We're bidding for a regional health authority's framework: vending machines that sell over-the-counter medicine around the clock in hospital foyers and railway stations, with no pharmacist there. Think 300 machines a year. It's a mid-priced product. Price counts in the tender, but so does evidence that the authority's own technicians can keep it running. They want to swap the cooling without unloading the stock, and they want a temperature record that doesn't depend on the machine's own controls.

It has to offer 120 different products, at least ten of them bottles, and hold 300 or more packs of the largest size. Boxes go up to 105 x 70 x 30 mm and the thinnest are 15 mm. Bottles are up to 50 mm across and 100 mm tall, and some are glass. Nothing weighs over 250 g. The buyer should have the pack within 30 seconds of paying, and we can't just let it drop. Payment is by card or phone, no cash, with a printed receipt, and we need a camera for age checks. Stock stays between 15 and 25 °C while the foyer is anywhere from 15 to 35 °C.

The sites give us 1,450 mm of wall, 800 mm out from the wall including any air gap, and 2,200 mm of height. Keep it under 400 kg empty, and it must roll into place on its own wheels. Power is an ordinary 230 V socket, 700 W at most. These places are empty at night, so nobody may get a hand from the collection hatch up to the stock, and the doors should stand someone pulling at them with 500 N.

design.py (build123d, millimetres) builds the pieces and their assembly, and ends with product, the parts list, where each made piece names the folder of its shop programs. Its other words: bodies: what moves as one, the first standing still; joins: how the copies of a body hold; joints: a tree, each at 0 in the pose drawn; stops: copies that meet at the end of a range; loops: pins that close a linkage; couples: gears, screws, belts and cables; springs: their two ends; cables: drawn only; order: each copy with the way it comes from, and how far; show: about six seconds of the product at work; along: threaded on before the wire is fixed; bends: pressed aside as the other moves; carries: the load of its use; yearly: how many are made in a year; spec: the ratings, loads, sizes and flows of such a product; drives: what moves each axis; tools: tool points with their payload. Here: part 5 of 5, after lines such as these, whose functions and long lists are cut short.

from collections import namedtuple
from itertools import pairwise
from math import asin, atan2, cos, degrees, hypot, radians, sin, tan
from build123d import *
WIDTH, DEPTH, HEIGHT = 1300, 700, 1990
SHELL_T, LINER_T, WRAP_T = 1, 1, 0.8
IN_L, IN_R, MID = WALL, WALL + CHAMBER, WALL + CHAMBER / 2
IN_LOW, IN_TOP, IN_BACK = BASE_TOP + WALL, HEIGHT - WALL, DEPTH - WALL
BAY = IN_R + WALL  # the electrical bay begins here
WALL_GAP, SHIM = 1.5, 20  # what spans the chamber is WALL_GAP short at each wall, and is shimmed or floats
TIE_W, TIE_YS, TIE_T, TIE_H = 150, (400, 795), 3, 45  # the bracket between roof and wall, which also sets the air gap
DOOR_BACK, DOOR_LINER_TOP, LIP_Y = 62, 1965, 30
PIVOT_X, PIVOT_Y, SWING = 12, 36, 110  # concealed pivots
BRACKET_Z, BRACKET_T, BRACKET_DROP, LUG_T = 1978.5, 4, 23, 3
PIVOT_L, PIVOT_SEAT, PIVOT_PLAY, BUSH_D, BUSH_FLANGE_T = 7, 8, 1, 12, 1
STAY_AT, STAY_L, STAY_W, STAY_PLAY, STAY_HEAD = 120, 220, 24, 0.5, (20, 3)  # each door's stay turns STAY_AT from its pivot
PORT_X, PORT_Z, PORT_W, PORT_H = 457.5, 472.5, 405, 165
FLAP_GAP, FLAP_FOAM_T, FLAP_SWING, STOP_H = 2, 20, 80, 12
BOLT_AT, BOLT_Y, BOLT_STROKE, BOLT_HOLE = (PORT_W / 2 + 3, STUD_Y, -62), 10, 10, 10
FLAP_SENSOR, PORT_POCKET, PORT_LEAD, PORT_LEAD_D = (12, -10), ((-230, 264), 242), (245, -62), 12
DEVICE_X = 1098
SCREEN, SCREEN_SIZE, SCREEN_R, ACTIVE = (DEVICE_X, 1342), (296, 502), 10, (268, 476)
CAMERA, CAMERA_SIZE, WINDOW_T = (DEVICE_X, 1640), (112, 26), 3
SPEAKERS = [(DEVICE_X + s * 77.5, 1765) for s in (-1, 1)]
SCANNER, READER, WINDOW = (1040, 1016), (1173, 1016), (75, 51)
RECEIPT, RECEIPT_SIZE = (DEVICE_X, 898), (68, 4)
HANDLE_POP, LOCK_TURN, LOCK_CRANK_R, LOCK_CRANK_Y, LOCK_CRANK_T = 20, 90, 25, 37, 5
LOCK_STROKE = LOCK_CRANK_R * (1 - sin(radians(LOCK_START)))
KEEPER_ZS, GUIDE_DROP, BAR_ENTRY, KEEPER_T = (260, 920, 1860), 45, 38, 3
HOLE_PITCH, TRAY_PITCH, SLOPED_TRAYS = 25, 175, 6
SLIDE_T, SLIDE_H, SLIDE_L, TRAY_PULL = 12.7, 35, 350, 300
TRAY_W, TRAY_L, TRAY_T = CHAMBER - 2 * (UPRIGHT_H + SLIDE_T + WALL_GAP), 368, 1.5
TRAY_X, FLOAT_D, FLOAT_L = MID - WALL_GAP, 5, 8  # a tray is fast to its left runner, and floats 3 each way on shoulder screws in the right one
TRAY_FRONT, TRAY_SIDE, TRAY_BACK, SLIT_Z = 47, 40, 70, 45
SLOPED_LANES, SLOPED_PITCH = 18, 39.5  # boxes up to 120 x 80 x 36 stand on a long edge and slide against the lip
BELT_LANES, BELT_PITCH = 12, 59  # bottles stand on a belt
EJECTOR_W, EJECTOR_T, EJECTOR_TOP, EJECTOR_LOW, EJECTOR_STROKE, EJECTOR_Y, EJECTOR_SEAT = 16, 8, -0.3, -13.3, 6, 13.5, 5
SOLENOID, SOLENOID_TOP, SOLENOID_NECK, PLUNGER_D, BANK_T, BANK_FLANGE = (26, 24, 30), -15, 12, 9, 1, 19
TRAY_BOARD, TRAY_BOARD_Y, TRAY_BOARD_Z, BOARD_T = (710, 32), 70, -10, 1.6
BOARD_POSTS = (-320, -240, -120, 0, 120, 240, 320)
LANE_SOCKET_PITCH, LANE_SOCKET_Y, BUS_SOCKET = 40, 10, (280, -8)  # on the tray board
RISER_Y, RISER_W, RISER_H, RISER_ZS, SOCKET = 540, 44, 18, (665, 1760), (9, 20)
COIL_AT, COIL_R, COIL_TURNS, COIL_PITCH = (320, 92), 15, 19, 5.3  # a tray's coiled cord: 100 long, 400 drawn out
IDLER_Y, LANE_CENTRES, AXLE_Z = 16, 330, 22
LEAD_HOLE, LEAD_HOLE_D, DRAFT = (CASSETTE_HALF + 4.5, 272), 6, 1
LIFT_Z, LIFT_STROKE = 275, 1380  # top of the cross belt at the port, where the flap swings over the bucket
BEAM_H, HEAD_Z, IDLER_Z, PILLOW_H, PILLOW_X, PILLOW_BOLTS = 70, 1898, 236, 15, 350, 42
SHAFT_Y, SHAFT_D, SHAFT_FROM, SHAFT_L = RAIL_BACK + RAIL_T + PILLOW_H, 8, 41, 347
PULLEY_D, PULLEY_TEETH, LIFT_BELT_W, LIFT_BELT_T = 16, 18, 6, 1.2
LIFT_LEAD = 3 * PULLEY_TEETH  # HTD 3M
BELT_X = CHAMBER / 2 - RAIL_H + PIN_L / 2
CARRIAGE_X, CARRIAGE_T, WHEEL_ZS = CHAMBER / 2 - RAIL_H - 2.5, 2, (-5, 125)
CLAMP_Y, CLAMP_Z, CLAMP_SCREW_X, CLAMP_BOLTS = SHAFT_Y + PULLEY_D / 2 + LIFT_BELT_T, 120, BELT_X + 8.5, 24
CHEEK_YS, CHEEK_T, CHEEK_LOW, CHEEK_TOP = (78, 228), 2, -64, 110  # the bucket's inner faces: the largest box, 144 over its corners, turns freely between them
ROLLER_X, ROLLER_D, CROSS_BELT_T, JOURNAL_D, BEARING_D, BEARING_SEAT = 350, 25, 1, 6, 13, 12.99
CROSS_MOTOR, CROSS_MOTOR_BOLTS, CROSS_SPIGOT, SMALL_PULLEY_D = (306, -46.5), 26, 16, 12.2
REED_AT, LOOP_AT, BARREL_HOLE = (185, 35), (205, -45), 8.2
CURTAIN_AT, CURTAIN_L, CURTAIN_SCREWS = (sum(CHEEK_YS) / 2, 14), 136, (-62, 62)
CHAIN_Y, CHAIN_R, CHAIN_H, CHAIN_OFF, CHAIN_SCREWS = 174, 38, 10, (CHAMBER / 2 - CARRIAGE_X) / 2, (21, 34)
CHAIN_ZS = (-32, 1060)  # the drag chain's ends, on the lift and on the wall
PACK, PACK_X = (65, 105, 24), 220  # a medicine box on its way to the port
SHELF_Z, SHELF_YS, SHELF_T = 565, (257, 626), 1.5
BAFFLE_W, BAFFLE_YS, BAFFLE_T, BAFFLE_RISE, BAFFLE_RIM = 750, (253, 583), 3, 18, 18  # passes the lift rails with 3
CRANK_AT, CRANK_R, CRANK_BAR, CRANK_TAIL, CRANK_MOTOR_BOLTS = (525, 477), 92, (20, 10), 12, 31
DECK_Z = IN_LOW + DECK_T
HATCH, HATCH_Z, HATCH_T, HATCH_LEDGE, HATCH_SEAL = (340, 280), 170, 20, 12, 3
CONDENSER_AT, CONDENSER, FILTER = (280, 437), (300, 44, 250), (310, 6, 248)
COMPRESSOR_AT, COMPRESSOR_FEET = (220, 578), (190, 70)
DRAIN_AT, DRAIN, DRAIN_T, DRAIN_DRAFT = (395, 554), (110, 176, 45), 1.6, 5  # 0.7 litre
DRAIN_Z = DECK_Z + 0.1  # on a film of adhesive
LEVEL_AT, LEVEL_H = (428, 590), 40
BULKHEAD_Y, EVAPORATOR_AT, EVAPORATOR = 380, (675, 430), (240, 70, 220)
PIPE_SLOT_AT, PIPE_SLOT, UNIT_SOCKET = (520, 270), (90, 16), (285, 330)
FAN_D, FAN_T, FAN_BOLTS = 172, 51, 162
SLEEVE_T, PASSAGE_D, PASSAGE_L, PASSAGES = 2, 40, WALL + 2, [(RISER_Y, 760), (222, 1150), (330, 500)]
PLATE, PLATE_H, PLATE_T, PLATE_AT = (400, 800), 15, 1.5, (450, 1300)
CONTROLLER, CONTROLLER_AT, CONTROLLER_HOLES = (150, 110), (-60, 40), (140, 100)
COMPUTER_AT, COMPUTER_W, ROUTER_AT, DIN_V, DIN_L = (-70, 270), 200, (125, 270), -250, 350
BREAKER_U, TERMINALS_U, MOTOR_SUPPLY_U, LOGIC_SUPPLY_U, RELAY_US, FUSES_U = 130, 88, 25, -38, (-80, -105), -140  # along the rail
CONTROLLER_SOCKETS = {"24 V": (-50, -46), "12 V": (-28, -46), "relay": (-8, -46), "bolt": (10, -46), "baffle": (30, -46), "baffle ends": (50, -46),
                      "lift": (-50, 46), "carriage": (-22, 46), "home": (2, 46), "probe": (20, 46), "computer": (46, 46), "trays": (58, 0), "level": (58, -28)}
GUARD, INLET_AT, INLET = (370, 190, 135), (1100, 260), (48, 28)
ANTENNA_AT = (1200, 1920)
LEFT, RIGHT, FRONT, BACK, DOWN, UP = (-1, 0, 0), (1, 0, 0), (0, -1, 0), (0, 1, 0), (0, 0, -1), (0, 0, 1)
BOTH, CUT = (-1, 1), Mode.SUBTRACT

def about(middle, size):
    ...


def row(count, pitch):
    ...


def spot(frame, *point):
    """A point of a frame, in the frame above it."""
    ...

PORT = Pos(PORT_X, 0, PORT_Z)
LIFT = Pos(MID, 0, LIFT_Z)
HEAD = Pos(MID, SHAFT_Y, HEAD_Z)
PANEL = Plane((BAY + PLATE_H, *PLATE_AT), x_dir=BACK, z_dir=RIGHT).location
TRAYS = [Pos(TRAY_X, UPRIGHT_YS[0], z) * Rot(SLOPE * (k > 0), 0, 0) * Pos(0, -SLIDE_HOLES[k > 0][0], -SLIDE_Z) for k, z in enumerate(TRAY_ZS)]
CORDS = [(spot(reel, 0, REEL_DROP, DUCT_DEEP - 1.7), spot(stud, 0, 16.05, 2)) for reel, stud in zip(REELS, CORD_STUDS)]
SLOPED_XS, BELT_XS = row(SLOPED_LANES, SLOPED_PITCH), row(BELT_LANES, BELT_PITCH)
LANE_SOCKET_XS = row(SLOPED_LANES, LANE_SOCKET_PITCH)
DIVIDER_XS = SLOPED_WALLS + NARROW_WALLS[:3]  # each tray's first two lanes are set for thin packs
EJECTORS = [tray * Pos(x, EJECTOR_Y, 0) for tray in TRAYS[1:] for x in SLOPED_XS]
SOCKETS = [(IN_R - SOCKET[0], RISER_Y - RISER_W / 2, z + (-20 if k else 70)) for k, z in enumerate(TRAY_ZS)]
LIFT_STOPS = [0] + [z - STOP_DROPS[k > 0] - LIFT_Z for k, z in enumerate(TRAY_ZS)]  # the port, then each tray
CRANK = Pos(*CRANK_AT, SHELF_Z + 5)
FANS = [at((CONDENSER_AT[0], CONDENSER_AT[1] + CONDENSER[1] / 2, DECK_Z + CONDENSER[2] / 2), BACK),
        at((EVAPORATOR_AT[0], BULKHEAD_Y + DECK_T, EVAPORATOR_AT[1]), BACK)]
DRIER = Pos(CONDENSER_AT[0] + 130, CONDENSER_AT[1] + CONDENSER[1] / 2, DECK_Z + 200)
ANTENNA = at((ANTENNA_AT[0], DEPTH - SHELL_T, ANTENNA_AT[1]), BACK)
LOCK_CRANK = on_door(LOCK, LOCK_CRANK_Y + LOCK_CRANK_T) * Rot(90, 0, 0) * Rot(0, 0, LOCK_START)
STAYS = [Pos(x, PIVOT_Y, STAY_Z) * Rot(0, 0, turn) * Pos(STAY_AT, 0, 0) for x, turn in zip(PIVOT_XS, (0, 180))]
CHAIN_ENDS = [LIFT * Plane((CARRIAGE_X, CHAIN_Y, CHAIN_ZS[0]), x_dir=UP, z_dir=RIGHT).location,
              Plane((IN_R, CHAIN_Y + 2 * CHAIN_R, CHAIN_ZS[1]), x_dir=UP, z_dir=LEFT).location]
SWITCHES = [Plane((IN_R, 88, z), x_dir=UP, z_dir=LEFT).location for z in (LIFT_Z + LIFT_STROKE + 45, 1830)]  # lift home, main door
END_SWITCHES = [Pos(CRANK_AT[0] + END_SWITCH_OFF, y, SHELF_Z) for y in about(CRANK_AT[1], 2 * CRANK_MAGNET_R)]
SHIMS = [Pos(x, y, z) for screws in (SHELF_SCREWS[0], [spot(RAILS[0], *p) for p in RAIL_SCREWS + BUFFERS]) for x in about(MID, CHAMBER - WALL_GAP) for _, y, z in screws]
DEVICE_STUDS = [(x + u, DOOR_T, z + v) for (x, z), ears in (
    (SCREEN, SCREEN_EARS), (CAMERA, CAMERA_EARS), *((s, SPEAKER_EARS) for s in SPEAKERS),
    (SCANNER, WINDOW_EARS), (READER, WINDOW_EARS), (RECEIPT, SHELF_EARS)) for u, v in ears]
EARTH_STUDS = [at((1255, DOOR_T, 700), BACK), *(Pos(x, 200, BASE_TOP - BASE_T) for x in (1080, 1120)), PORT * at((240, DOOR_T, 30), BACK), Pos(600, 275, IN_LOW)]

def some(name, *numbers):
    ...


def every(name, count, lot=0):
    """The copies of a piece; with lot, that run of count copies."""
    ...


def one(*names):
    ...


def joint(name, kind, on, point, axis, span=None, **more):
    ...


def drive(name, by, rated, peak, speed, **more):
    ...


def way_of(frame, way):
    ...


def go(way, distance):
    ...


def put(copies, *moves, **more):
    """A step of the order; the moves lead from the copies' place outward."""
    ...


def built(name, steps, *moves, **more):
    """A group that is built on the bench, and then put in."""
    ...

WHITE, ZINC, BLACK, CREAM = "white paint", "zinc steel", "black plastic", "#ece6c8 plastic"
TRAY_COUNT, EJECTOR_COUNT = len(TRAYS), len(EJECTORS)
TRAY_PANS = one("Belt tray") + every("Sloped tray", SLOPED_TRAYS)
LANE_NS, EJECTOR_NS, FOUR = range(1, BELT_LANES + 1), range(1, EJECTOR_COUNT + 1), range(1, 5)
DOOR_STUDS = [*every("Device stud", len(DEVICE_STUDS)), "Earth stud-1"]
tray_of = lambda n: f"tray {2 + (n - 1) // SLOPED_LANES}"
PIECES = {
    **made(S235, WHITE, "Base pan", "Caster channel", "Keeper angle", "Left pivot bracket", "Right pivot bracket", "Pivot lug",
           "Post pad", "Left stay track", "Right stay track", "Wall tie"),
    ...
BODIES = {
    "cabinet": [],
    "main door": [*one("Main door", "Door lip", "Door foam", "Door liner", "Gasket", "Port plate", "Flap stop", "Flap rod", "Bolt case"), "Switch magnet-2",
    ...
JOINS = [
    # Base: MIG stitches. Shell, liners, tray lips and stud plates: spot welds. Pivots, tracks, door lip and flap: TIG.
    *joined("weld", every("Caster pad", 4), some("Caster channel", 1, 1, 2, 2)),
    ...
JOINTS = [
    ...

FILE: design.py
    *(joint(f"ejector {n}", "slide", tray_of(n), spot(c, 0, 0, SOLENOID_TOP), way_of(c, UP), (0, EJECTOR_STROKE)) for n, c in enumerate(EJECTORS, 1)),
]

COUPLES = [
    {"follows": "lift shaft", "drive": "lift", "cable": True, "ratio": 360 / LIFT_LEAD},
    *({"follows": f"lift idler {n}", "drive": "lift shaft", "between": [f"Lift idler-{n}", f"Lift pulley-{n}"], "belt": f"Lift belt-{n}"} for n in (1, 2)),
    # The guide wheels drive nothing: the overhang of the lift leans them on their rails, and they idle there
    *({"follows": f"lift wheel {n}", "drive": "lift", "between": [f"Lift wheel-{n}", f"Lift rail-{(n + 1) // 2}"], "friction": True} for n in FOUR),
    {"follows": "drive roller", "drive": "cross belt", "between": every("Small pulley", 2), "belt": "Drive belt-1"},
    {"follows": "tail roller", "drive": "drive roller", "between": one("Tail roller", "Roller"), "belt": "Cross belt-1"},
    *({"follows": f"lane idler {n}", "drive": f"lane {n}", "between": [f"Lane idler-{n}", f"Sprocket-{n}"], "belt": f"Lane belt-{n}"} for n in LANE_NS),
]

DRIVES = [
    drive("lift", one("Lift motor", "Lift motor shaft"), 100, 125, 180, brake=True),  # 0.9 N m on a pitch radius of 8.6; the worm locks itself
    drive("cross belt", one("Cross motor", "Cross motor shaft"), 0.4, 0.9, 660),  # 150 mm/s
    drive("baffle crank", one("Baffle motor", "Baffle motor shaft"), 0.8, 2.4, 120),
    drive("flap bolt", one("Bolt case", "Flap bolt"), 5, 15, 200),
    *(drive(f"fan {n}", [f"Fan frame-{n}", f"Fan rotor-{n}"], 0.03, 0.05, 15600) for n in (1, 2)),
    *(drive(f"lane {n}", [f"Lane motor-{n}", f"Lane motor shaft-{n}"], 0.83, 3.9, 120) for n in LANE_NS),  # 38 mm/s
    *(drive(f"ejector {n}", [f"Solenoid-{n}", f"Plunger-{n}"], 8, 30, 200) for n in EJECTOR_NS),
]

# ======================================================================== order of assembly
OUT, ABOVE, BELOW, BEHIND, AHEAD = go(FRONT, 800), go(UP, 400), go(DOWN, 160), go(BACK, 250), go(FRONT, 250)
INWARD = (go(RIGHT, 60), go(LEFT, 60))  # off the chamber's left and right wall


def off_walls(name, count, clear=60):
    """Steps for copies that go half on the left wall and half on the right."""
    return [put(every(name, count // 2, k), go(way, clear), OUT) for k, way in enumerate((RIGHT, LEFT))]


def bearing(n):
    return [f"Roller bearing-{n}", f"Roller bearing ring-{n}"]


def belt_lane_steps(n):
    return built(f"belt lane {n}", [
        put(f"Cassette-{n}"), put(f"Lane idler-{n}", go(FRONT, 40)), put(f"Sprocket-{n}", go(BACK, 40)),
        put([f"Lane motor-{n}", f"Lane motor shaft-{n}"], go(RIGHT, 60)), put(f"Lane belt-{n}", in_place="threaded")], go(UP, 100))


def tray_steps(k):
    up, down, ahead = (go(way_of(TRAYS[k], way), 150) for way in (UP, DOWN, FRONT))
    if k == 0:
        lanes = [put(every("Grommet", BELT_LANES), up), *(step for n in LANE_NS for step in belt_lane_steps(n)), put(every("Tall divider", BELT_LANES + 1), up)]
    else:
        bank = [put(f"Solenoid rail-{k}"), put(every("Rail standoff", 3, k - 1), go(ahead, -1)),
                put(every("Solenoid", SLOPED_LANES, k - 1) + every("Plunger", SLOPED_LANES, k - 1), ahead)]
        lanes = [*built(f"solenoid bank {k}", bank, down), put(every("Solenoid screw", 3, k - 1), ahead),
                 put(f"Cord stud-{k}", up), put(f"Cord eye-{k}", down), put(f"Cord nut-{k}", down),
                 put(every("Ejector", SLOPED_LANES, k - 1), up), put(every("Divider", len(DIVIDER_XS), k - 1), up)]
    out, under = go(way_of(TRAYS[k], FRONT), 700), go(way_of(TRAYS[k], DOWN), 32)
    return [*built(f"stocked tray {k + 1}", [put(TRAY_PANS[k]), *([put(f"Tray lip-{k}", ahead)] if k else []), put(every("Board post", len(BOARD_POSTS), k), up),
                                             *lanes, put(f"Tray board-{k + 1}", down)], go(RIGHT, WALL_GAP), out),
            *(put(every(name, 2, k), go(way, 11), under, out) for name, way in (("Runner screw", RIGHT), ("Float screw", LEFT)))]


SHELL_STEPS = [
    put("Base pan-1"), put(some("Earth stud", 2, 3), BELOW), put(some("Pivot pin", 1, 3), ABOVE),
    *(step for k in (0, 1) for step in built(f"caster beam {k + 1}", [put(f"Caster channel-{k + 1}"), put(every("Caster pad", 2, k), ABOVE)], BELOW)),
    put("Partition-1", ABOVE), put("Keeper angle-1", OUT), put("Back panel-1", BEHIND),
    *built("braced roof", [put("Roof-1"), put(every("Roof brace", 2), BELOW)], ABOVE),
    put("Side panel-1", go(LEFT, 100)), put("Side panel-2", go(RIGHT, 100)), put("Sill-1", AHEAD),
    *built("liner", [put("Liner wrap-1"), put("Left liner-1", go(LEFT, 100)), put("Right liner-1", go(RIGHT, 100))], OUT),
    put(every("Side strip", 2), AHEAD), put(every("Cross strip", 2), AHEAD),
    put(some("Air sleeve", 1, 3), go(UP, 60), OUT), put(some("Air sleeve", 2, 4), OUT), put(every("Cable sleeve", 3), INWARD[1], OUT),
    put("Cabinet foam-1", in_place="poured"), put(every("Pour cover", 2), BEHIND),  # through the back, face down on the jig's plug
    put(every("Caster plate", 4) + every("Caster fork", 4) + every("Caster wheel", 4), BELOW), put(every("Caster bolt", 16), BELOW),
    put(every("Foot nut", 4), BELOW), put(every("Levelling foot", 4), BELOW),
    put(one("Vent grille", "Mains inlet", "Antenna"), BEHIND), put(every("Grille screw", 4), BEHIND), put("Antenna nut-1", OUT),
]
COOLING_STEPS = [
    put(every("Tray reel", SLOPED_TRAYS), OUT), put(every("Reel screw", 2 * SLOPED_TRAYS), OUT),
    put("Rear duct-1", OUT), put(every("Duct screw", 6), OUT), put(one("Air stop", "Unit socket", "Unit plug"), INWARD[1], OUT),
    put(every("Socket screw", 2), INWARD[1], OUT),
    *built("baffle drive", [
        put("Baffle shelf-1"), put(some("Cover nut", 2, 4), go(BACK, 20), ABOVE), put(one("Baffle motor", "Baffle motor shaft"), BELOW),
        put(every("Baffle motor screw", 2), ABOVE),
        *built("crank and magnets", [put("Baffle crank-1"), put("Crank magnet-1", go(LEFT, 20)), put("Crank magnet-2", go(RIGHT, 20))], ABOVE),
        put("Crank set screw-1", go(FRONT, 20), ABOVE), put(every("Limit switch", 2), ABOVE), put(every("Switch screw", 2), ABOVE)], go(UP, 70), OUT),
    *off_walls("Shelf screw", 4), put(every("Wall shim", 4), go(FRONT, 30), go(UP, 40), OUT),
    put(every("Baffle guide", 2), go(UP, 40), OUT), put(every("Guide screw", 4), go(UP, 40), OUT),
    put("Baffle-1", OUT), put("Crank pin-1", go(UP, 40), OUT),  # the baffle slides into its guides from the front
]

# The cooling unit slides in under the shelf. For service it is unplugged, and comes out between the rails of the raised lift.
UNIT_STEPS = [
    *built("cooling unit", [
        put("Cooling deck-1"), put([*every("Compressor stud", 4), *every("Deck stud", 6), *every("Hood stud", 2), "Earth stud-5"], BELOW),
        put(some("Cover nut", 1, 3), go(BACK, 20), ABOVE), put("Earth washer-5", ABOVE), put(["Earth nut-5", "Drain pan-1"], ABOVE), put("Level switch-1", ABOVE),
        *built("condenser and fan", [put(one("Condenser", "Filter drier")), put(one("Fan frame", "Fan rotor"), BEHIND), put(every("Fan screw", 2), BEHIND)], ABOVE),
        *built("evaporator and fan", [put("Bulkhead-1"), put("Evaporator-1", AHEAD), put(["Fan frame-2", "Fan rotor-2"], BEHIND),
                                      put(every("Fan screw", 2, 1), BEHIND)], ABOVE),
        put("Compressor-1", ABOVE), put(every("Deck nut", 8), ABOVE),
        *built("cased hood", [put("Hood casing-1"), put("Hood-1", go(DOWN, 400))], ABOVE), put(some("Deck nut", 9, 10), ABOVE),
        put("Hood seal-1", BEHIND), put("Hood putty-1", go(RIGHT, 30), ABOVE), put("Bulkhead putty-1", go(BACK, 30), ABOVE)], OUT),
    put(every("Deck screw", 2), go(UP, 60), OUT),
    *built("filter", [put("Air filter-1"), put(every("Filter magnet", 2), BEHIND)], go(FRONT, 30), go(UP, HATCH_Z - FILTER[2] / 2), OUT),
    *built("cover and hatch", [put("Louvred cover-1"), put("Hatch-1", BEHIND), put("Hatch seal-1", BEHIND)], OUT), put(every("Cover screw", 4), OUT),
]
RACK_STEPS = [
    *off_walls("Upright", 4, 30), *off_walls("Upright screw", 16, 40),
    *built("riser", [put("Harness riser-1"), put(every("Tray socket", TRAY_COUNT) + every("Tray plug", TRAY_COUNT), AHEAD)], INWARD[1], OUT),
    put([*every("Riser screw", 3), "Climate probe-1"], INWARD[1], OUT), put([*every("Shelf magnet", len(LIFT_STOPS)), "Logger-1"], INWARD[0], OUT),
    put(every("Slide", 2 * TRAY_COUNT) + every("Runner", 2 * TRAY_COUNT) + every("Slide lever", TRAY_COUNT), OUT), *off_walls("Slide screw", 4 * TRAY_COUNT),
]
CONVEYOR_STEPS = [
    put("Rear cheek-1"), put(bearing(4), AHEAD),
    put(one("Cross motor", "Cross motor shaft"), AHEAD), put(every("Cross motor screw", 2), BEHIND),
    *built("rear take-up", [put("Take up plate-2"), put(bearing(3), AHEAD)], BEHIND),
    *built("cushioned bed", [put("Slider bed-1"), put("Bed cushion-1", ABOVE), put("Slip tape-1", ABOVE)], AHEAD),
    put(one("Roller", "Tail roller"), AHEAD), put("Cross belt-1", AHEAD),  # slack, with the tail roller pushed in
    *(step for k, (name, outward, inward) in enumerate((("Left", *INWARD[::-1]), ("Right", *INWARD))) for step in built(f"{name} end", [
        put(f"{name} carriage-1"), put(every("Lift wheel", 2, k), outward), put(every("Axle pin", 2, k), outward), put(every("Axle screw", 2, k), inward),
        put(f"Light bar-{k + 1}", inward), put(every("Light bar screw", 2, k), inward),
        *([put("Switch magnet-1", outward), put("Cable bush-1", inward), put("Chain bracket-1", outward), put(every("Chain screw", 2), outward)]
          if k else [put("Shelf sensor-1", inward)])], outward)),
    put(every("Cheek screw", 8, 1), BEHIND),
    *built("front side", [put("Front cheek-1"), put(bearing(2), BEHIND)], AHEAD),
    put(every("Cheek screw", 8), AHEAD), put("Edge trim-1", ABOVE),
    *built("front take-up", [put("Take up plate-1"), put(bearing(1), BEHIND)], AHEAD),
    put(every("Take up screw", 2), AHEAD), put(every("Take up screw", 2, 1), BEHIND),  # the belt is tensioned now, in the closed frame
    put(every("Small pulley", 2), BEHIND), put(every("Pulley set screw", 2), BELOW), put("Drive belt-1", in_place="wound"),
]
HEAD_STEPS = [
    put("Head beam-1"), put("Motor bracket-1", BEHIND), put(one("Lift motor", "Lift motor shaft"), INWARD[1], BEHIND),
    put(every("Lift motor screw", 4), INWARD[0], BEHIND),
    *(put([f"{name}-{n}" for name in names], go(way, 450)) for n, way in ((1, LEFT), (2, RIGHT))
      for names in (["Coupler"], ["Lift shaft"], ["Pillow block", "Pillow ring"], ["Lift pulley"])),
    put(every("Pillow screw", 4) + every("Shaft set screw", 8), BEHIND), put(every("Pillow nut", 4), AHEAD),
]
LIFT_RAISED = {c: go(UP, 100) for body in ("lift", "cross belt", "drive roller", "tail roller", *(f"lift wheel {n}" for n in FOUR)) for c in BODIES[body]}
LIFT_STEPS = [
    *built("lift portal", [
        *built("conveyor", CONVEYOR_STEPS), put("Lift rail-1", INWARD[1]), put("Lift rail-2", INWARD[0]), *built("lift head", HEAD_STEPS, BEHIND),
        *(step for k, name in enumerate(("Left", "Right")) for step in built(f"{name} idler", [
            put(f"{name} tensioner-1"), put(f"Lift idler-{k + 1}", INWARD[1 - k]), put(f"Axle pin-{k + 5}", INWARD[1 - k]),
            put(f"Axle screw-{k + 5}", INWARD[k])], BELOW)),
        put(every("Portal screw", 8), BEHIND), put(every("Lift belt", 2), in_place="threaded"),
        put("Belt clamp-1", go(FRONT, 3), INWARD[1]), put("Belt clamp-2", go(FRONT, 3), INWARD[0]), put(every("Clamp screw", 4), BEHIND)], OUT),
    *off_walls("Rail screw", 6), *(put(every("Buffer", 2, k), go(DOWN, 10), INWARD[k], OUT) for k in (0, 1)),
    *(put(f"Buffer screw-{2 * k + 1}", INWARD[k], OUT, aside=LIFT_RAISED) for k in (0, 1)), *(put(f"Buffer screw-{2 * k + 2}", INWARD[k], OUT) for k in (0, 1)),
    put(every("Wall shim", len(SHIMS))[4:], OUT), put(every("Limit switch", 2, 1), OUT), put("Chain bracket-2", INWARD[1], OUT),
    put(every("Switch screw", 2, 1) + every("Chain screw", 2, 1), INWARD[1], OUT),
    *off_walls("Front filler", 2), put("Rear filler-1", INWARD[0], OUT), put(every("Lift pin", 2), OUT),
]
BAY_STEPS = [
    put(every("Lock post", 3, 1), AHEAD), put(every("Keeper screw", 3), go(BACK, 20), go(RIGHT, 100), OUT),
    *(put(some(name, 2, 3), go(UP, 80), OUT) for name in ("Earth washer", "Earth nut")),
    *built("electrical plate", [
        put("Mounting plate-1"), put(every("Standoff", 4), go(LEFT, 50)), put(one("Controller board", "Computer", "Router", "DIN rail"), go(RIGHT, 150)),
        put(every("Board screw", 4) + every("Unit screw", 6), go(RIGHT, 150)),
        put(one("Leakage breaker", "Terminal block", "Motor supply", "Logic supply", "Fuse block") + every("Relay", 2), go(RIGHT, 150)),
        put("Mains guard-1", go(RIGHT, 150)), put(every("Guard screw", 2), go(RIGHT, 160))], go(RIGHT, 100), OUT),
    put(every("Plate screw", 4), go(RIGHT, 200), OUT),
]
PORT_STEPS = [
    put(every("Port rail", 2)), put("Port cheek-1", INWARD[1]), put("Port cheek-2", INWARD[0]), put("Flap stop-1", BEHIND),
    put("Flap sensor-1", INWARD[1], BEHIND), put([*every("Pile strip", 2), "Flap brush-1"], BEHIND),
    *built("flap leaf", [put("Flap-1"), put("Flap back-1", BEHIND), put("Flap foam-1", in_place="poured"), put("Flap bush-1", INWARD[1]),
                         put(["Flap bush-2", "Flap magnet-1"], INWARD[0])], BEHIND),
    put("Flap rod-1", go(LEFT, 450)), put(every("Rod clip", 2), BEHIND), put(one("Bolt case", "Flap bolt"), INWARD[0]),
]


def pivot_steps(k):
    bracket = [put(f"{('Left', 'Right')[k]} pivot bracket-1"), put(f"Pivot pin-{2 * k + 2}", BELOW), put(f"Stay stud-{k + 1}", ABOVE)]
    return [put(f"Pivot bush-{2 * k + 1}", BELOW), put(f"Pivot bush-{2 * k + 2}", go(UP, 6), BEHIND),
            *built(f"pinned stay {k + 1}", [put(f"Door stay-{k + 1}"), put(f"Stay pin-{2 * k + 2}", BELOW), put(f"Stay screw-{k + 1}", ABOVE)],
                   go((RIGHT, LEFT)[k], 24), BEHIND),
            *built(f"top pivot {k + 1}", bracket, go(UP, PIVOT_L - PIVOT_PLAY + 0.1), BEHIND),
            put(f"Stay pin-{2 * k + 1}", go(DOWN, 6.2), go((LEFT, RIGHT)[k], 97), BEHIND)]


# A door is lowered onto its bottom pin, and its bracket onto three started screws; these and the stay pin are tightened with the door open.
HUNG = (go(UP, 15), AHEAD)
DOOR_STEPS = [
    put(every("Bracket screw", 6), AHEAD),
    *built("main door leaf", [
        put("Main door-1"), *built("port studs", [put("Port plate-1"), put([*every("Port stud", 6), "Earth stud-4"], AHEAD)], BEHIND),
        put([*every("Pivot lug", 2), *one("Door lip", "Left stay track")], BEHIND),
        put("Door liner-1", BEHIND), put("Door foam-1", in_place="poured"), put(every("Pour cover", 2, 1), BEHIND),  # through the liner, face down in the jig
        *built("port", PORT_STEPS, BEHIND), put("Earth washer-4", BEHIND), put([*every("Port nut", 6), "Earth nut-4"], BEHIND),
        put(["Gasket-1", "Switch magnet-2", "Port cover-1"], BEHIND),
        put(["Port grommet-1", *every("Port cover screw", 4)], BEHIND), *pivot_steps(0)], *HUNG),
    *built("control door leaf", [
        put("Control door-1"), *built("device studs", [put("Device plate-1"), put(DOOR_STUDS, AHEAD)], BEHIND),
        *(step for n in (1, 2, 3) for step in built(f"post foot {n}", [put(f"Post pad-{n}"), put(f"Post stud-{n}", AHEAD)], BEHIND)),
        put([*every("Pivot lug", 2, 1), "Right stay track-1"], BEHIND), put("Earth washer-1", BEHIND),
        *pivot_steps(1), put([*one("Touchscreen", "Screen glass", "Camera", "Scanner", "Scanner lens", "Card reader"), *every("Speaker", 2)], BEHIND),
        *built("printer unit", [put("Printer shelf-1"), put("Printer-1", ABOVE), put(every("Printer screw", 2), BELOW)], BEHIND),
        put([*every("Device nut", len(DEVICE_STUDS)), "Earth nut-1"], BEHIND), put(one("Camera window", "Lock body", "Lock handle", "Lock spindle"), AHEAD),
        put("Lock clamp-1", BEHIND), put([*every("Lock screw", 2), "Lock crank-1", *every("Lock post", 3)], BEHIND), put("Spindle screw-1", BEHIND),
        put("Lock bar-1", go(UP, BAR_ENTRY), BEHIND), put("Shoulder screw-1", BEHIND)], *HUNG, aside={"Lock bar-1": go(UP, LOCK_STROKE - HUNG[0][2])}),
]


# ======================================================================== cables
def run(body, *points, frame=Location(), bend=20):
    """Part of a cable that lies on one body, from corner to corner."""
    path = [Vector(spot(frame, *p)) for p in points]
    ways = [(b - a).normalized() for a, b in pairwise(path)]
    through = [(path[0], ways[0])]
    for k, (a, b) in enumerate(pairwise(ways), 1):
        r = min(bend, *((path[k] - path[i]).length * (0.9 if i in (0, len(ways)) else 0.48) for i in (k - 1, k + 1)))
        through += [(path[k] - a * r, a), (path[k] + b * r, b)]
    return [[body, tuple(p), tuple(w)] for p, w in (*through, (path[-1], ways[-1]))]


def cable(d, *runs, finish="black rubber"):
    return {"d": d, "finish": finish, "through": [p for part in runs for p in part]}


def socket(name, high=45):
    """The last two corners of a lead to that socket of the controller board."""
    u, v = (a + b for a, b in zip(CONTROLLER_AT, CONTROLLER_SOCKETS[name]))
    return spot(PANEL, u, v, high), spot(PANEL, u, v, 10 - PLATE_T + BOARD_T)


def to_board(passage, dy, dz, name, lane):
    """Corners from the chamber's side of a sleeve, up the front of the plate, to a socket."""
    y, z = passage[0] + dy, passage[1] + dz
    over, end = socket(name, 40 + 7 * lane)
    rise = [(over[0], y, z)] if y < 240 else [(over[0], y, z), (over[0], 235, z)]
    return (IN_R - 10, y, z), *rise, (over[0], rise[-1][1], over[2]), over, end


def on_rail_at(u, side, deep=30):
    """The last two corners of a wire into the lower (-1) or upper (1) terminals of the unit at u."""
    half = {BREAKER_U: 42, TERMINALS_U: 28, MOTOR_SUPPLY_U: 62.5, LOGIC_SUPPLY_U: 62.5, FUSES_U: 36}.get(u, 41)
    return spot(PANEL, u, DIN_V + side * 82, deep), spot(PANEL, u, DIN_V + side * half, deep)


def jumper(a, b, side, deep, finish):
    return cable(4, run("cabinet", *on_rail_at(a, side, deep)[::-1], *on_rail_at(b, side, deep)), finish=finish)


def from_rail(u, deep, *rest):
    """A wire from a unit's upper terminals, out of the guard's open end."""
    over, start = on_rail_at(u, 1, deep)
    return run("cabinet", start, over, (over[0], 245, over[2]), (over[0], 245, rest[0][2]), *rest)


def lane_lead(k, *points):
    """The two-core lead of a lane's drive."""
    return cable(2.5, run(f"tray {k + 1}", *points, frame=TRAYS[k]))


def coil(body, frame, r, turns, pitch):
    """Part of a cable that is wound about the frame's y; it begins and ends below that axis."""
    quarters = [frame * Pos(0, pitch * n / 4, 0) * Rot(0, -90 * n, 0) for n in range(4 * turns + 1)]
    return [[body, spot(q, 0, 0, -r), way_of(q, RIGHT)] for q in quarters]


def tray_harness(k):
    """A coiled cord under the tray, which draws out with it."""
    (x, y, z), tray, body = SOCKETS[k], TRAYS[k], f"tray {k + 1}"
    u, v = BUS_SOCKET[0], TRAY_BOARD_Y - BUS_SOCKET[1]
    out = spot(tray, x - TRAY_X, COIL_AT[1] + COIL_TURNS * COIL_PITCH, -TRAY_SIDE - 7)
    return cable(5, run(body, (u, v, BOARD_FACE), (u, v, -TRAY_SIDE), (u + 25, COIL_AT[1] - 3, -TRAY_SIDE), frame=tray),
                 coil(body, tray * Pos(*COIL_AT, COIL_R - TRAY_SIDE), COIL_R, COIL_TURNS, COIL_PITCH),
                 run("cabinet", (x - 35, *out[1:]), out, (x, out[1], z), (x, y - 22, z)), finish="grey rubber")


def door_lead(k, device, deep, end, **more):
    """From a device down the control door, in a hanging loop beside the pivot, and up to the corners at its end."""
    (x, z), side, y = device, WIDTH - 110 + 6 * k, max(56, deep + 15)
    return cable(4, run("control door", (x, deep, z), (x, y, z), (side, y, z), (side, y, 830)),
                 run("cabinet", (side, 130, 720), (side, 200, 720), (side, 200, end[0][2]), (side, *end[0][1:]), *end, bend=50), **more)


def computer_port(k):
    return [spot(PANEL, COMPUTER_AT[0] + row(len(DOOR_DATA), 22)[k], COMPUTER_AT[1] - v, 13) for v in (90 + 6 * k, 54)]


def door_supply(k, device, deep):
    """A fused 12 V lead, which leaves by the guard's open end."""
    over, start = on_rail_at(FUSES_U, 1, 38 + 5 * k)
    return door_lead(len(DOOR_DATA) + k, device, deep, [(over[0], 240, over[2]), over, start], finish="red rubber")


def unit_lead(d, k, *start, **more):
    """From the cooling unit's rear, through the bulkhead, to its plug."""
    x, (y, z), low = PIPE_SLOT_AT[0], UNIT_SOCKET, PIPE_SLOT_AT[1] - 26 - 6 * k
    return cable(d, run("cabinet", *start, (x, 420, low), (x, y - 6 * k, low), (WALL_X - 2, y - 6 * k, low), (WALL_X - 2, y - 6 * k, z - 35)), **more)


def from_unit_socket(dy, dz):
    """Corners from the cooling unit's socket up to the lowest sleeve."""
    y, z = UNIT_SOCKET
    return (WALL_X, y + dy, z + 40), (WALL_X, y + dy, z + 80), (WALL_X, LOW[0] + dy, LOW[1] + dz)


def main_door_loop(off):
    """The corners down the main door, and those of the slack loop on the chamber's floor."""
    x, y, z = spot(PORT, PORT_LEAD[0] + off, DOOR_BACK + 5, PORT_LEAD[1])
    floor = IN_LOW + 8 - off
    return ([(x, DOOR_BACK - 15, z), (x, y, z), (x, y, floor + 6), (100, y, floor + 6)],
            [(90, 120, floor), (90, 215, floor), (300, 215, floor), (300, 110, floor), (800, 110, floor), (800, 232, floor)])


RISER, LOOP, LOW = PASSAGES
WALL_X, BOARD_FACE = IN_R - 10, TRAY_BOARD_Z - BOARD_T
LEAD_Y, SOLENOID_Z = TRAY_BOARD_Y - LANE_SOCKET_Y, SOLENOID_TOP - SOLENOID[2] / 2
BOLT_LEAD = spot(PORT * Pos(*BOLT_AT), 37.5, 24, 0)
BOLT_WAY, STRAP_WAY = main_door_loop(-2), main_door_loop(2)
JUNCTION = (CARRIAGE_X - 27, *LOOP_AT)  # where the lift's cable parts into its leads
INNER_X = CARRIAGE_X - CARRIAGE_T
CHAIN_X, CHAIN_BEND = CARRIAGE_X + CHAIN_OFF, CHAIN_ZS[0] - 6
CHAIN_LOOP = [*(["lift", spot(LIFT, CHAIN_X, CHAIN_Y + y, z), way] for y, z, way in (
    (0, CHAIN_ZS[0], DOWN), (0, CHAIN_BEND, DOWN), (CHAIN_R, CHAIN_BEND - CHAIN_R, BACK), (2 * CHAIN_R, CHAIN_BEND, UP))),
    ["cabinet", spot(CHAIN_ENDS[1], 0, 0, CHAIN_OFF), UP]]
DOOR_DATA = [*(((x, SCREEN[1]), 44) for x in about(DEVICE_X, 40)), (CAMERA, 26), *((s, 26) for s in SPEAKERS), (SCANNER, 42), (READER, 22),
             ((DEVICE_X + 39, RECEIPT[1]), 60)]  # the screen has two
DOOR_POWER = [((DEVICE_X + 70, SCREEN[1] - 100), 44), ((DEVICE_X + 39, RECEIPT[1] - 15), 60)]

# Rails, with their sources:
#   230 V, 3 A   inlet with fuse and filter > leakage breaker > terminal block > both supplies, and by the cooling unit's plug the evaporator fan,
#                which always runs and so thaws the coil between runs, and Relay-2 > compressor and condenser fan
#   24 V, 10 A   Motor supply > Relay-1 > controller board, fuse 5 A > lift, cross belt, baffle, bolt and the tray bus;
#                each tray has a fuse of 2 A, and each lane a resettable one of 0.3 A, which passes a pulse and cuts a solenoid that stays on
#   12 V, 10 A   Logic supply > Fuse block > 0.4 A: door switch and coil of Relay-1; 3.15 A each: computer with router, screen, printer;
#                1 A: controller board, which makes 5 V, 1 A for its logic, the sensors and the tray boards, also while the door is open
# Stop: the main door's reed switch (Limit switch-4) lies in the coil circuit of Relay-1, so an open door takes the 24 V from all drives;
# the controller reads that rail, and keeps all lanes off until it is back.
# Nothing moves unless the flap sensor and the bolt's switch both read shut.
# Ring terminals, and the ties and adhesive mounts that hold the runs to the walls, are left off
# Drivers and inputs, each on the socket of its name:
#   lift motor, 3 A limit, and its encoder    DRV8871, socket "lift"
#   cross motor, light curtain, shelf sensor  DRV8871, socket "carriage", through the drag chain
#   baffle motor and its two end switches     DRV8871, sockets "baffle" and "baffle ends"
#   bolt, its switch, flap sensor; Relay-2    low-side switches, sockets "bolt" and "relay"
#   home switch; climate probe; pan's level   sockets "home", "probe" and "level"; a full pan calls for service
#   120 lane drives, one or two at a time     74HC595 and MOSFETs on each tray board, on the tray bus, socket "trays", clocked at 100 kHz at most;
#                                             the controller sets a solenoid's current by chopping the bus's enable line at 1 kHz
#   screen, camera, speakers, scanner, reader, printer: the computer's ports; it reaches the controller by RS-485, socket "computer"
#   network: the router, whose antenna stands outside on the back panel
CABLES = [
    *(lane_lead(k, (x, TRAY_T + SOLENOID[1], SOLENOID_Z), (to, LEAD_Y, SOLENOID_Z), (to, LEAD_Y, BOARD_FACE))
      for k in range(1, TRAY_COUNT) for x, to in zip(SLOPED_XS, LANE_SOCKET_XS)),
    *(lane_lead(0, (x, LEAD_HOLE[1] + 14, AXLE_Z), (x, LEAD_HOLE[1], AXLE_Z), (x, LEAD_HOLE[1], -30), (to, LEAD_Y, -30), (to, LEAD_Y, BOARD_FACE))
      for x, to in ((x + LEAD_HOLE[0], min(LANE_SOCKET_XS, key=lambda v: abs(v - x - LEAD_HOLE[0]))) for x in BELT_XS)),
    *(tray_harness(k) for k in range(TRAY_COUNT)),
    *(cable(5, run("cabinet", (x, y + 12, a), (x, y + 32, a), (x, y + 32, b), (x, y + 12, b)), finish="grey rubber") for (x, y, a), (_, _, b) in pairwise(SOCKETS)),
    cable(5, run("cabinet", (WALL_X, SOCKETS[0][1] + 12, SOCKETS[0][2] + 5), (WALL_X, RISER_Y - 2, SOCKETS[0][2] + 20), *to_board(RISER, -2, -8, "trays", 0)), finish="grey rubber"),
    # lift
    *(cable(0.6, [[body, (x, CLAMP_Y - LIFT_BELT_T / 2, z), UP] for body, z in (("lift", LIFT_Z + CLAMP_Z + 20), ("lift shaft", HEAD_Z))], finish="steel")
      for x in about(MID, 2 * BELT_X)),  # the cord in each belt's loaded run
    cable(6, run("cabinet", spot(HEAD, 0, 117.5, 0), spot(HEAD, 0, 150, 0), (WALL_X, SHAFT_Y + 150, HEAD_Z), (WALL_X, LOOP[0] + 10, HEAD_Z), *to_board(LOOP, 10, 6, "lift", 1))),
    cable(3, run("cabinet", spot(SWITCHES[0], 10, 0, 9), (WALL_X - 12, 88, 1790), (WALL_X - 22, 88, 1850), (WALL_X - 22, 175, 1850), (WALL_X, LOOP[0], 1850),
                 *to_board(LOOP, 0, 10, "home", 2))),
    cable(3, run("cabinet", spot(SWITCHES[1], 0, 0, 12), (WALL_X - 28, 88, 1830), (WALL_X - 28, 170, 1830), (WALL_X, LOOP[0] - 8, 1830), (WALL_X, LOOP[0] - 8, LOOP[1] + 8),
                 (BAY + 35, LOOP[0] - 8, LOOP[1] + 8), (BAY + 35, 245, on_rail_at(RELAY_US[0], 1)[0][2]), *on_rail_at(RELAY_US[0], 1, 20))),
    # The drag chain hangs in a rolling loop, with a 5 mm chain cable in it; its links are drawn as one round strand
    cable(CHAIN_H, CHAIN_LOOP, finish=BLACK),
    cable(5, run("lift", JUNCTION, *((CHAIN_X, y, z) for y, z in (LOOP_AT, (LOOP_AT[0], 25), (CHAIN_Y, 25), (CHAIN_Y, CHAIN_ZS[0]))), frame=LIFT), CHAIN_LOOP[1:-1],
          run("cabinet", *(spot(CHAIN_ENDS[1], u, 0, CHAIN_OFF) for u in (0, 50)), *to_board(LOOP, 0, -8, "carriage", 3))),
    cable(3, run("lift", JUNCTION, (JUNCTION[0], 120, CROSS_MOTOR[1]), (CROSS_MOTOR[0], 120, CROSS_MOTOR[1]), (CROSS_MOTOR[0], CHEEK_YS[1] - 67, CROSS_MOTOR[1]), frame=LIFT)),
    *(cable(3, run("lift", JUNCTION, *detour, (s * (INNER_X - 3), 188, -36), (s * (INNER_X - 3), 188, CURTAIN_AT[1] - 7), frame=LIFT))
      for s, detour in zip(BOTH, ([(INNER_X - 30, 100, -36)], []))),
    cable(2.5, run("lift", (1.5 - INNER_X, *REED_AT), (10 - INNER_X, *REED_AT), (10 - INNER_X, 150, REED_AT[1]), (3 - INNER_X, 150, CURTAIN_AT[1] + 7), frame=LIFT)),
    # baffle, bolt, probe
    cable(3, run("cabinet", (*CRANK_AT, SHELF_Z - SHELF_T - 62), (*CRANK_AT, 480), (WALL_X - 4, 638, 480), (WALL_X - 4, 638, SHELF_Z + 18), (WALL_X, RISER_Y - 10, SHELF_Z + 18),
                 *to_board(RISER, -10, 2, "baffle", 4))),
    *(cable(3, run("cabinet", spot(s, 0, -8 * side, 6), spot(s, 0, -30 * side, 6), (740, s.position.Y - 30 * side, SHELF_Z + 6), (740, 618, SHELF_Z + 6), (WALL_X - 4, 618, SHELF_Z + 12),
                   (WALL_X, RISER_Y + 6 * side + 4, SHELF_Z + 12), *to_board(RISER, 6 * side + 4, 6, "baffle ends", 5))) for side, s in zip(BOTH, END_SWITCHES)),
    cable(4, run("main door", BOLT_LEAD, *BOLT_WAY[0]), run("cabinet", *BOLT_WAY[1], (828, 245, IN_LOW + 8), (WALL_X, LOW[0] + 12, IN_LOW + 8), *to_board(LOW, 12, 0, "bolt", 6))),
    cable(2.5, run("main door", (PORT_W / 2 + 21, *FLAP_SENSOR), (PORT_LEAD[0], *FLAP_SENSOR), (PORT_LEAD[0], FLAP_SENSOR[0], BOLT_AT[2] + 13), frame=PORT)),
    cable(3, run("cabinet", (WALL_X + 3, 400, 1851), (WALL_X + 3, 400, 1820), (WALL_X + 3, RISER_Y + 2, 1820), *to_board(RISER, 2, 12, "probe", 7))),
    # mains
    cable(7, run("cabinet", (INLET_AT[0], DEPTH - 51, INLET_AT[1]), (INLET_AT[0], 600, INLET_AT[1]), (BAY + 45, 660, 400), (BAY + 45, 660, on_rail_at(BREAKER_U, -1)[0][2]),
                 *on_rail_at(BREAKER_U, -1))),
    jumper(BREAKER_U, TERMINALS_U, 1, 25, "brown rubber"),
    *(jumper(TERMINALS_U, u, -1, deep, "brown rubber") for u, deep in ((MOTOR_SUPPLY_U, 28), (LOGIC_SUPPLY_U, 21), (RELAY_US[1], 14))),
    cable(5, run("cabinet", (CONDENSER_AT[0] + 76, 490, DECK_Z + 125), (375, 490, DECK_Z + 125), (375, COMPRESSOR_AT[1] - 12, DECK_Z + 100),
                 (COMPRESSOR_AT[0] + 108, COMPRESSOR_AT[1] - 12, DECK_Z + 100))),
    unit_lead(5, 0, (COMPRESSOR_AT[0] + 108, COMPRESSOR_AT[1], DECK_Z + 85), (380, COMPRESSOR_AT[1], DECK_Z + 85), (430, 540, 244), (PIPE_SLOT_AT[0], 540, 244)),
    unit_lead(3, 1, (*LEVEL_AT, DRAIN_Z + DRAIN_T + LEVEL_H), (*LEVEL_AT, 238), (440, 532, 238), (PIPE_SLOT_AT[0], 532, 238)),
    unit_lead(5, 2, spot(FANS[1], 0, 0, FAN_T), spot(FANS[1], 0, 0, 85), (EVAPORATOR_AT[0], 466, 232), (PIPE_SLOT_AT[0], 466, 232)),
    *(cable(5, run("cabinet", *from_unit_socket(dy, 8), (BAY + 55, LOW[0] + dy, LOW[1] + 8), (BAY + 55, 222 + dy, LOW[1] + 8),
                   (BAY + 55, 222 + dy, on_rail_at(u, -1)[0][2]), *on_rail_at(u, -1, deep))) for dy, u, deep in ((-6, RELAY_US[1], 40), (0, TERMINALS_U, 33))),
    cable(3, run("cabinet", *from_unit_socket(8, -8)[:2], *to_board(LOW, 8, -8, "level", 8))),
    cable(3, run("cabinet", *on_rail_at(TERMINALS_U, -1, 8)[::-1], (BAY + 23, 665, on_rail_at(TERMINALS_U, -1)[0][2]), (BAY + 23, 665, 160), spot(EARTH_STUDS[1], 0, 0, 8)), finish="green rubber"),
    cable(3, run("cabinet", spot(EARTH_STUDS[2], 0, 0, 10), (WIDTH - 80, 190, 170), (WIDTH - 80, 170, 660), (WIDTH - 80, 120, 660)),
          run("control door", (WIDTH - 80, 45, 680), (WIDTH - 80, 25, 680), spot(EARTH_STUDS[0], 0, 0, 10)), finish="green rubber"),
    cable(3, run("cabinet", spot(EARTH_STUDS[4], 0, 0, 10), (640, UNIT_SOCKET[0] + 8, 225), (WALL_X - 2, UNIT_SOCKET[0] + 8, 225),
                 (WALL_X - 2, UNIT_SOCKET[0] + 8, UNIT_SOCKET[1] - 35)), finish="green rubber"),
    cable(3, run("cabinet", *from_unit_socket(-11, 0), (BAY + 70, LOW[0] - 11, LOW[1]), (BAY + 70, 260, 160), spot(EARTH_STUDS[2], 0, 0, 10)), finish="green rubber"),
    cable(3, run("main door", spot(EARTH_STUDS[3], 0, 0, 10), spot(EARTH_STUDS[3], 0, 0, 32), (STRAP_WAY[0][0][0], 33, STRAP_WAY[0][0][2]), *STRAP_WAY[0][1:]),
          run("cabinet", *STRAP_WAY[1][:-1], (836, 200, IN_LOW + 3), (836, LOW[0], IN_LOW + 3), (836, LOW[0], LOW[1] - 12), (BAY + 76, LOW[0], LOW[1] - 12),
              (BAY + 76, 260, 160), spot(EARTH_STUDS[2], 0, 0, 10), bend=10), finish="green rubber"),
    # 24 V and 12 V
    jumper(MOTOR_SUPPLY_U, RELAY_US[0], 1, 44, "red rubber"),
    cable(5, from_rail(RELAY_US[0], 34, *socket("24 V", 34)), finish="red rubber"),
    cable(5, run("cabinet", *on_rail_at(LOGIC_SUPPLY_U, 1, 90)[::-1], *(on_rail_at(FUSES_U, side, 90)[0] for side in (1, -1)), *on_rail_at(FUSES_U, -1, 22)), finish="red rubber"),
    cable(4, from_rail(FUSES_U, 18, *socket("12 V", 22)), finish="red rubber"),
    cable(3, from_rail(RELAY_US[1], 28, *socket("relay", 28))),
    jumper(FUSES_U, RELAY_US[0], 1, 12, "red rubber"),
    cable(5, from_rail(FUSES_U, 23, *(spot(PANEL, COMPUTER_AT[0] - COMPUTER_W / 2 - u, COMPUTER_AT[1], 18) for u in (20, 0))), finish="red rubber"),
    *(cable(d, run("cabinet", (COMPUTER_AT[0] + COMPUTER_W / 2, v, 14), (ROUTER_AT[0] - 40, v, 14), frame=PANEL)) for d, v in zip((3, 5), about(ROUTER_AT[1], 40))),
    cable(4, run("cabinet", spot(PANEL, COMPUTER_AT[0] + 92, COMPUTER_AT[1] - 60, 28), *socket("computer", 28))),
    *(door_lead(k, *device, computer_port(k)) for k, device in enumerate(DOOR_DATA)),
    *(door_supply(k, *device) for k, device in enumerate(DOOR_POWER)),
    cable(3, run("cabinet", *(spot(ANTENNA, 0, 0, z) for z in (-16, -60)),
                 *(spot(PANEL, ROUTER_AT[0], v, 13) for v in (ANTENNA_AT[1] - PLATE_AT[1], ROUTER_AT[1] + 45)))),
    # refrigerant: discharge with its loop in the drain pan, 2.9 m of capillary from the drier, suction
    cable(6, run("cabinet", (280, 610, 300), (362, 615, 300), *((x, y, DECK_Z + 8) for x, y in ((362, 615), (362, 485), (402, 485), (402, 615))),
                 (402, 615, 450), (140, 615, 450), (140, 500, 410), (140, 459, 410)), finish="copper"),
    cable(2, run("cabinet", spot(DRIER, 0, 16, -95), spot(DRIER, 0, 16, -112), (392, 495, 290), (405, 495, 300), bend=10),
          coil("cabinet", Pos(415, 495, 325), 25, 15, 2.5),
          run("cabinet", (425, 533, 300), (445, 533, 290), (445, 526, 258), (520, 526, 258), (520, 322, 258), (520, 322, 350), (555, 322, 350), bend=10), finish="copper"),
    cable(8, run("cabinet", (555, 336, 500), (520, 336, 500), (520, 336, 278), (520, 410, 278), (545, 450, 266), (545, 514, 266), (385, 514, 266),
                 (345, 540, 320), (280, 560, 320)), finish="copper"),
    # the drip tray's hose falls 85 to the pan
    cable(8, run("cabinet", (550, 352, 313), (520, 352, 309), (520, 410, 298), (500, 460, 270), (500, 500, 256), (425, 500, 248), (425, 500, 226)), finish="clear"),
]

SHOWN_EJECTOR = 51
SHOW = [
    {"move": {"handle": HANDLE_POP}, "seconds": 0.2},
    {"move": {"lock": LOCK_TURN}, "seconds": 0.3},
    {"move": {"control door": SWING}, "seconds": 0.5},
    {"move": {"main door": SWING}, "seconds": 0.7},
    {"move": {"lift": LIFT_STOPS[4]}, "seconds": 1},
    {"move": {f"ejector {SHOWN_EJECTOR}": EJECTOR_STROKE}, "seconds": 0.2},
    {"move": {f"ejector {SHOWN_EJECTOR}": 0, "lift": LIFT_STOPS[1]}, "seconds": 0.7},
    {"move": {"lane 6": 180}, "seconds": 0.6},
    {"move": {"lift": 0}, "seconds": 0.6},
    {"move": {"cross belt": -round(degrees(PACK_X / (ROLLER_D / 2))), "pack": PACK_X, "baffle crank": 180}, "seconds": 0.7},
    {"move": {"main door": 0}, "seconds": 0.6},
    {"move": {"control door": 0}, "seconds": 0.4},
    {"move": {"lock": 0}, "seconds": 0.2},
    {"move": {"handle": 0, "flap bolt": BOLT_STROKE}, "seconds": 0.2},
    {"move": {"flap": FLAP_SWING}, "seconds": 0.5},
]

product = {
    "name": "24-hour medicine vending machine",
    "yearly": 300,
    "pieces": PIECES,
    "bodies": BODIES,
    "joins": JOINS,
    "joints": JOINTS,
    "couples": COUPLES,
    "loops": [{"between": ["baffle", "baffle crank"], "type": "slot", "at": spot(CRANK, 0, CRANK_R, BAFFLE_RISE - 3.5), "axis": UP, "along": RIGHT},
              {"between": ["lock bar", "lock"], "type": "slot", "at": spot(LOCK_CRANK, LOCK_CRANK_R, 0, -8.5), "axis": BACK, "along": RIGHT},
              *({"between": [door, f"stay {n}"], "type": "slot", "at": spot(STAYS[n - 1], STAY_L, 0, -STAY_PLAY - LUG_T / 2), "axis": UP, "along": RIGHT}
                for n, door in enumerate(("main door", "control door"), 1))],
    "stops": [{"joint": "flap", "at": 0, "between": one("Flap back", "Flap stop")},
              {"joint": "main door", "at": SWING, "between": ["Left stay track-1", "Stay pin-2"]},
              {"joint": "control door", "at": 0, "between": one("Control door", "Door lip")},
              {"joint": "control door", "at": SWING, "between": ["Right stay track-1", "Stay pin-4"]},
              *({"joint": f"tray {n}", "at": TRAY_PULL, "between": [f"Runner-{2 * n - 1}", f"Slide-{2 * n - 1}"]} for n in range(1, TRAY_COUNT + 1))],
    "springs": [{"copy": f"Reel cord-{n}", "from": ["cabinet", reel], "to": [f"tray {n + 1}", eye]} for n, (reel, eye) in enumerate(CORDS, 1)],
    "bends": [["Flap brush-1", leaf] for leaf in one("Flap", "Flap back")],
    "drives": DRIVES,
    "tools": [{"on": "Bed cushion-1", "at": spot(LIFT, 0, sum(CHEEK_YS) / 2, 0), "payload_kg": 2}],
    "cables": CABLES,
    "order": [*SHELL_STEPS, *COOLING_STEPS, *UNIT_STEPS, *RACK_STEPS, *BAY_STEPS, *LIFT_STEPS, put(every("Sleeve putty", 3), go(RIGHT, 200), OUT),
              *(step for k in range(TRAY_COUNT) for step in tray_steps(k)), put(every("Reel cord", SLOPED_TRAYS), in_place="threaded"),
              put("Medicine box-1", go(UP, 130), OUT), *DOOR_STEPS,
              put("Wall tie-1", ABOVE), put(every("Tie screw", 4), ABOVE)],  # on site
    "show": SHOW,
    "carries": [{"on": [tray], "newtons": 200} for tray in TRAY_PANS],
    "spec": {"size": [WIDTH, 800, HEIGHT - SHELL_T + TIE_H], "volts": 230, "watts": 700,  # from the lock to the wall, and up to the wall tie's top
             "grams": 340000},
}
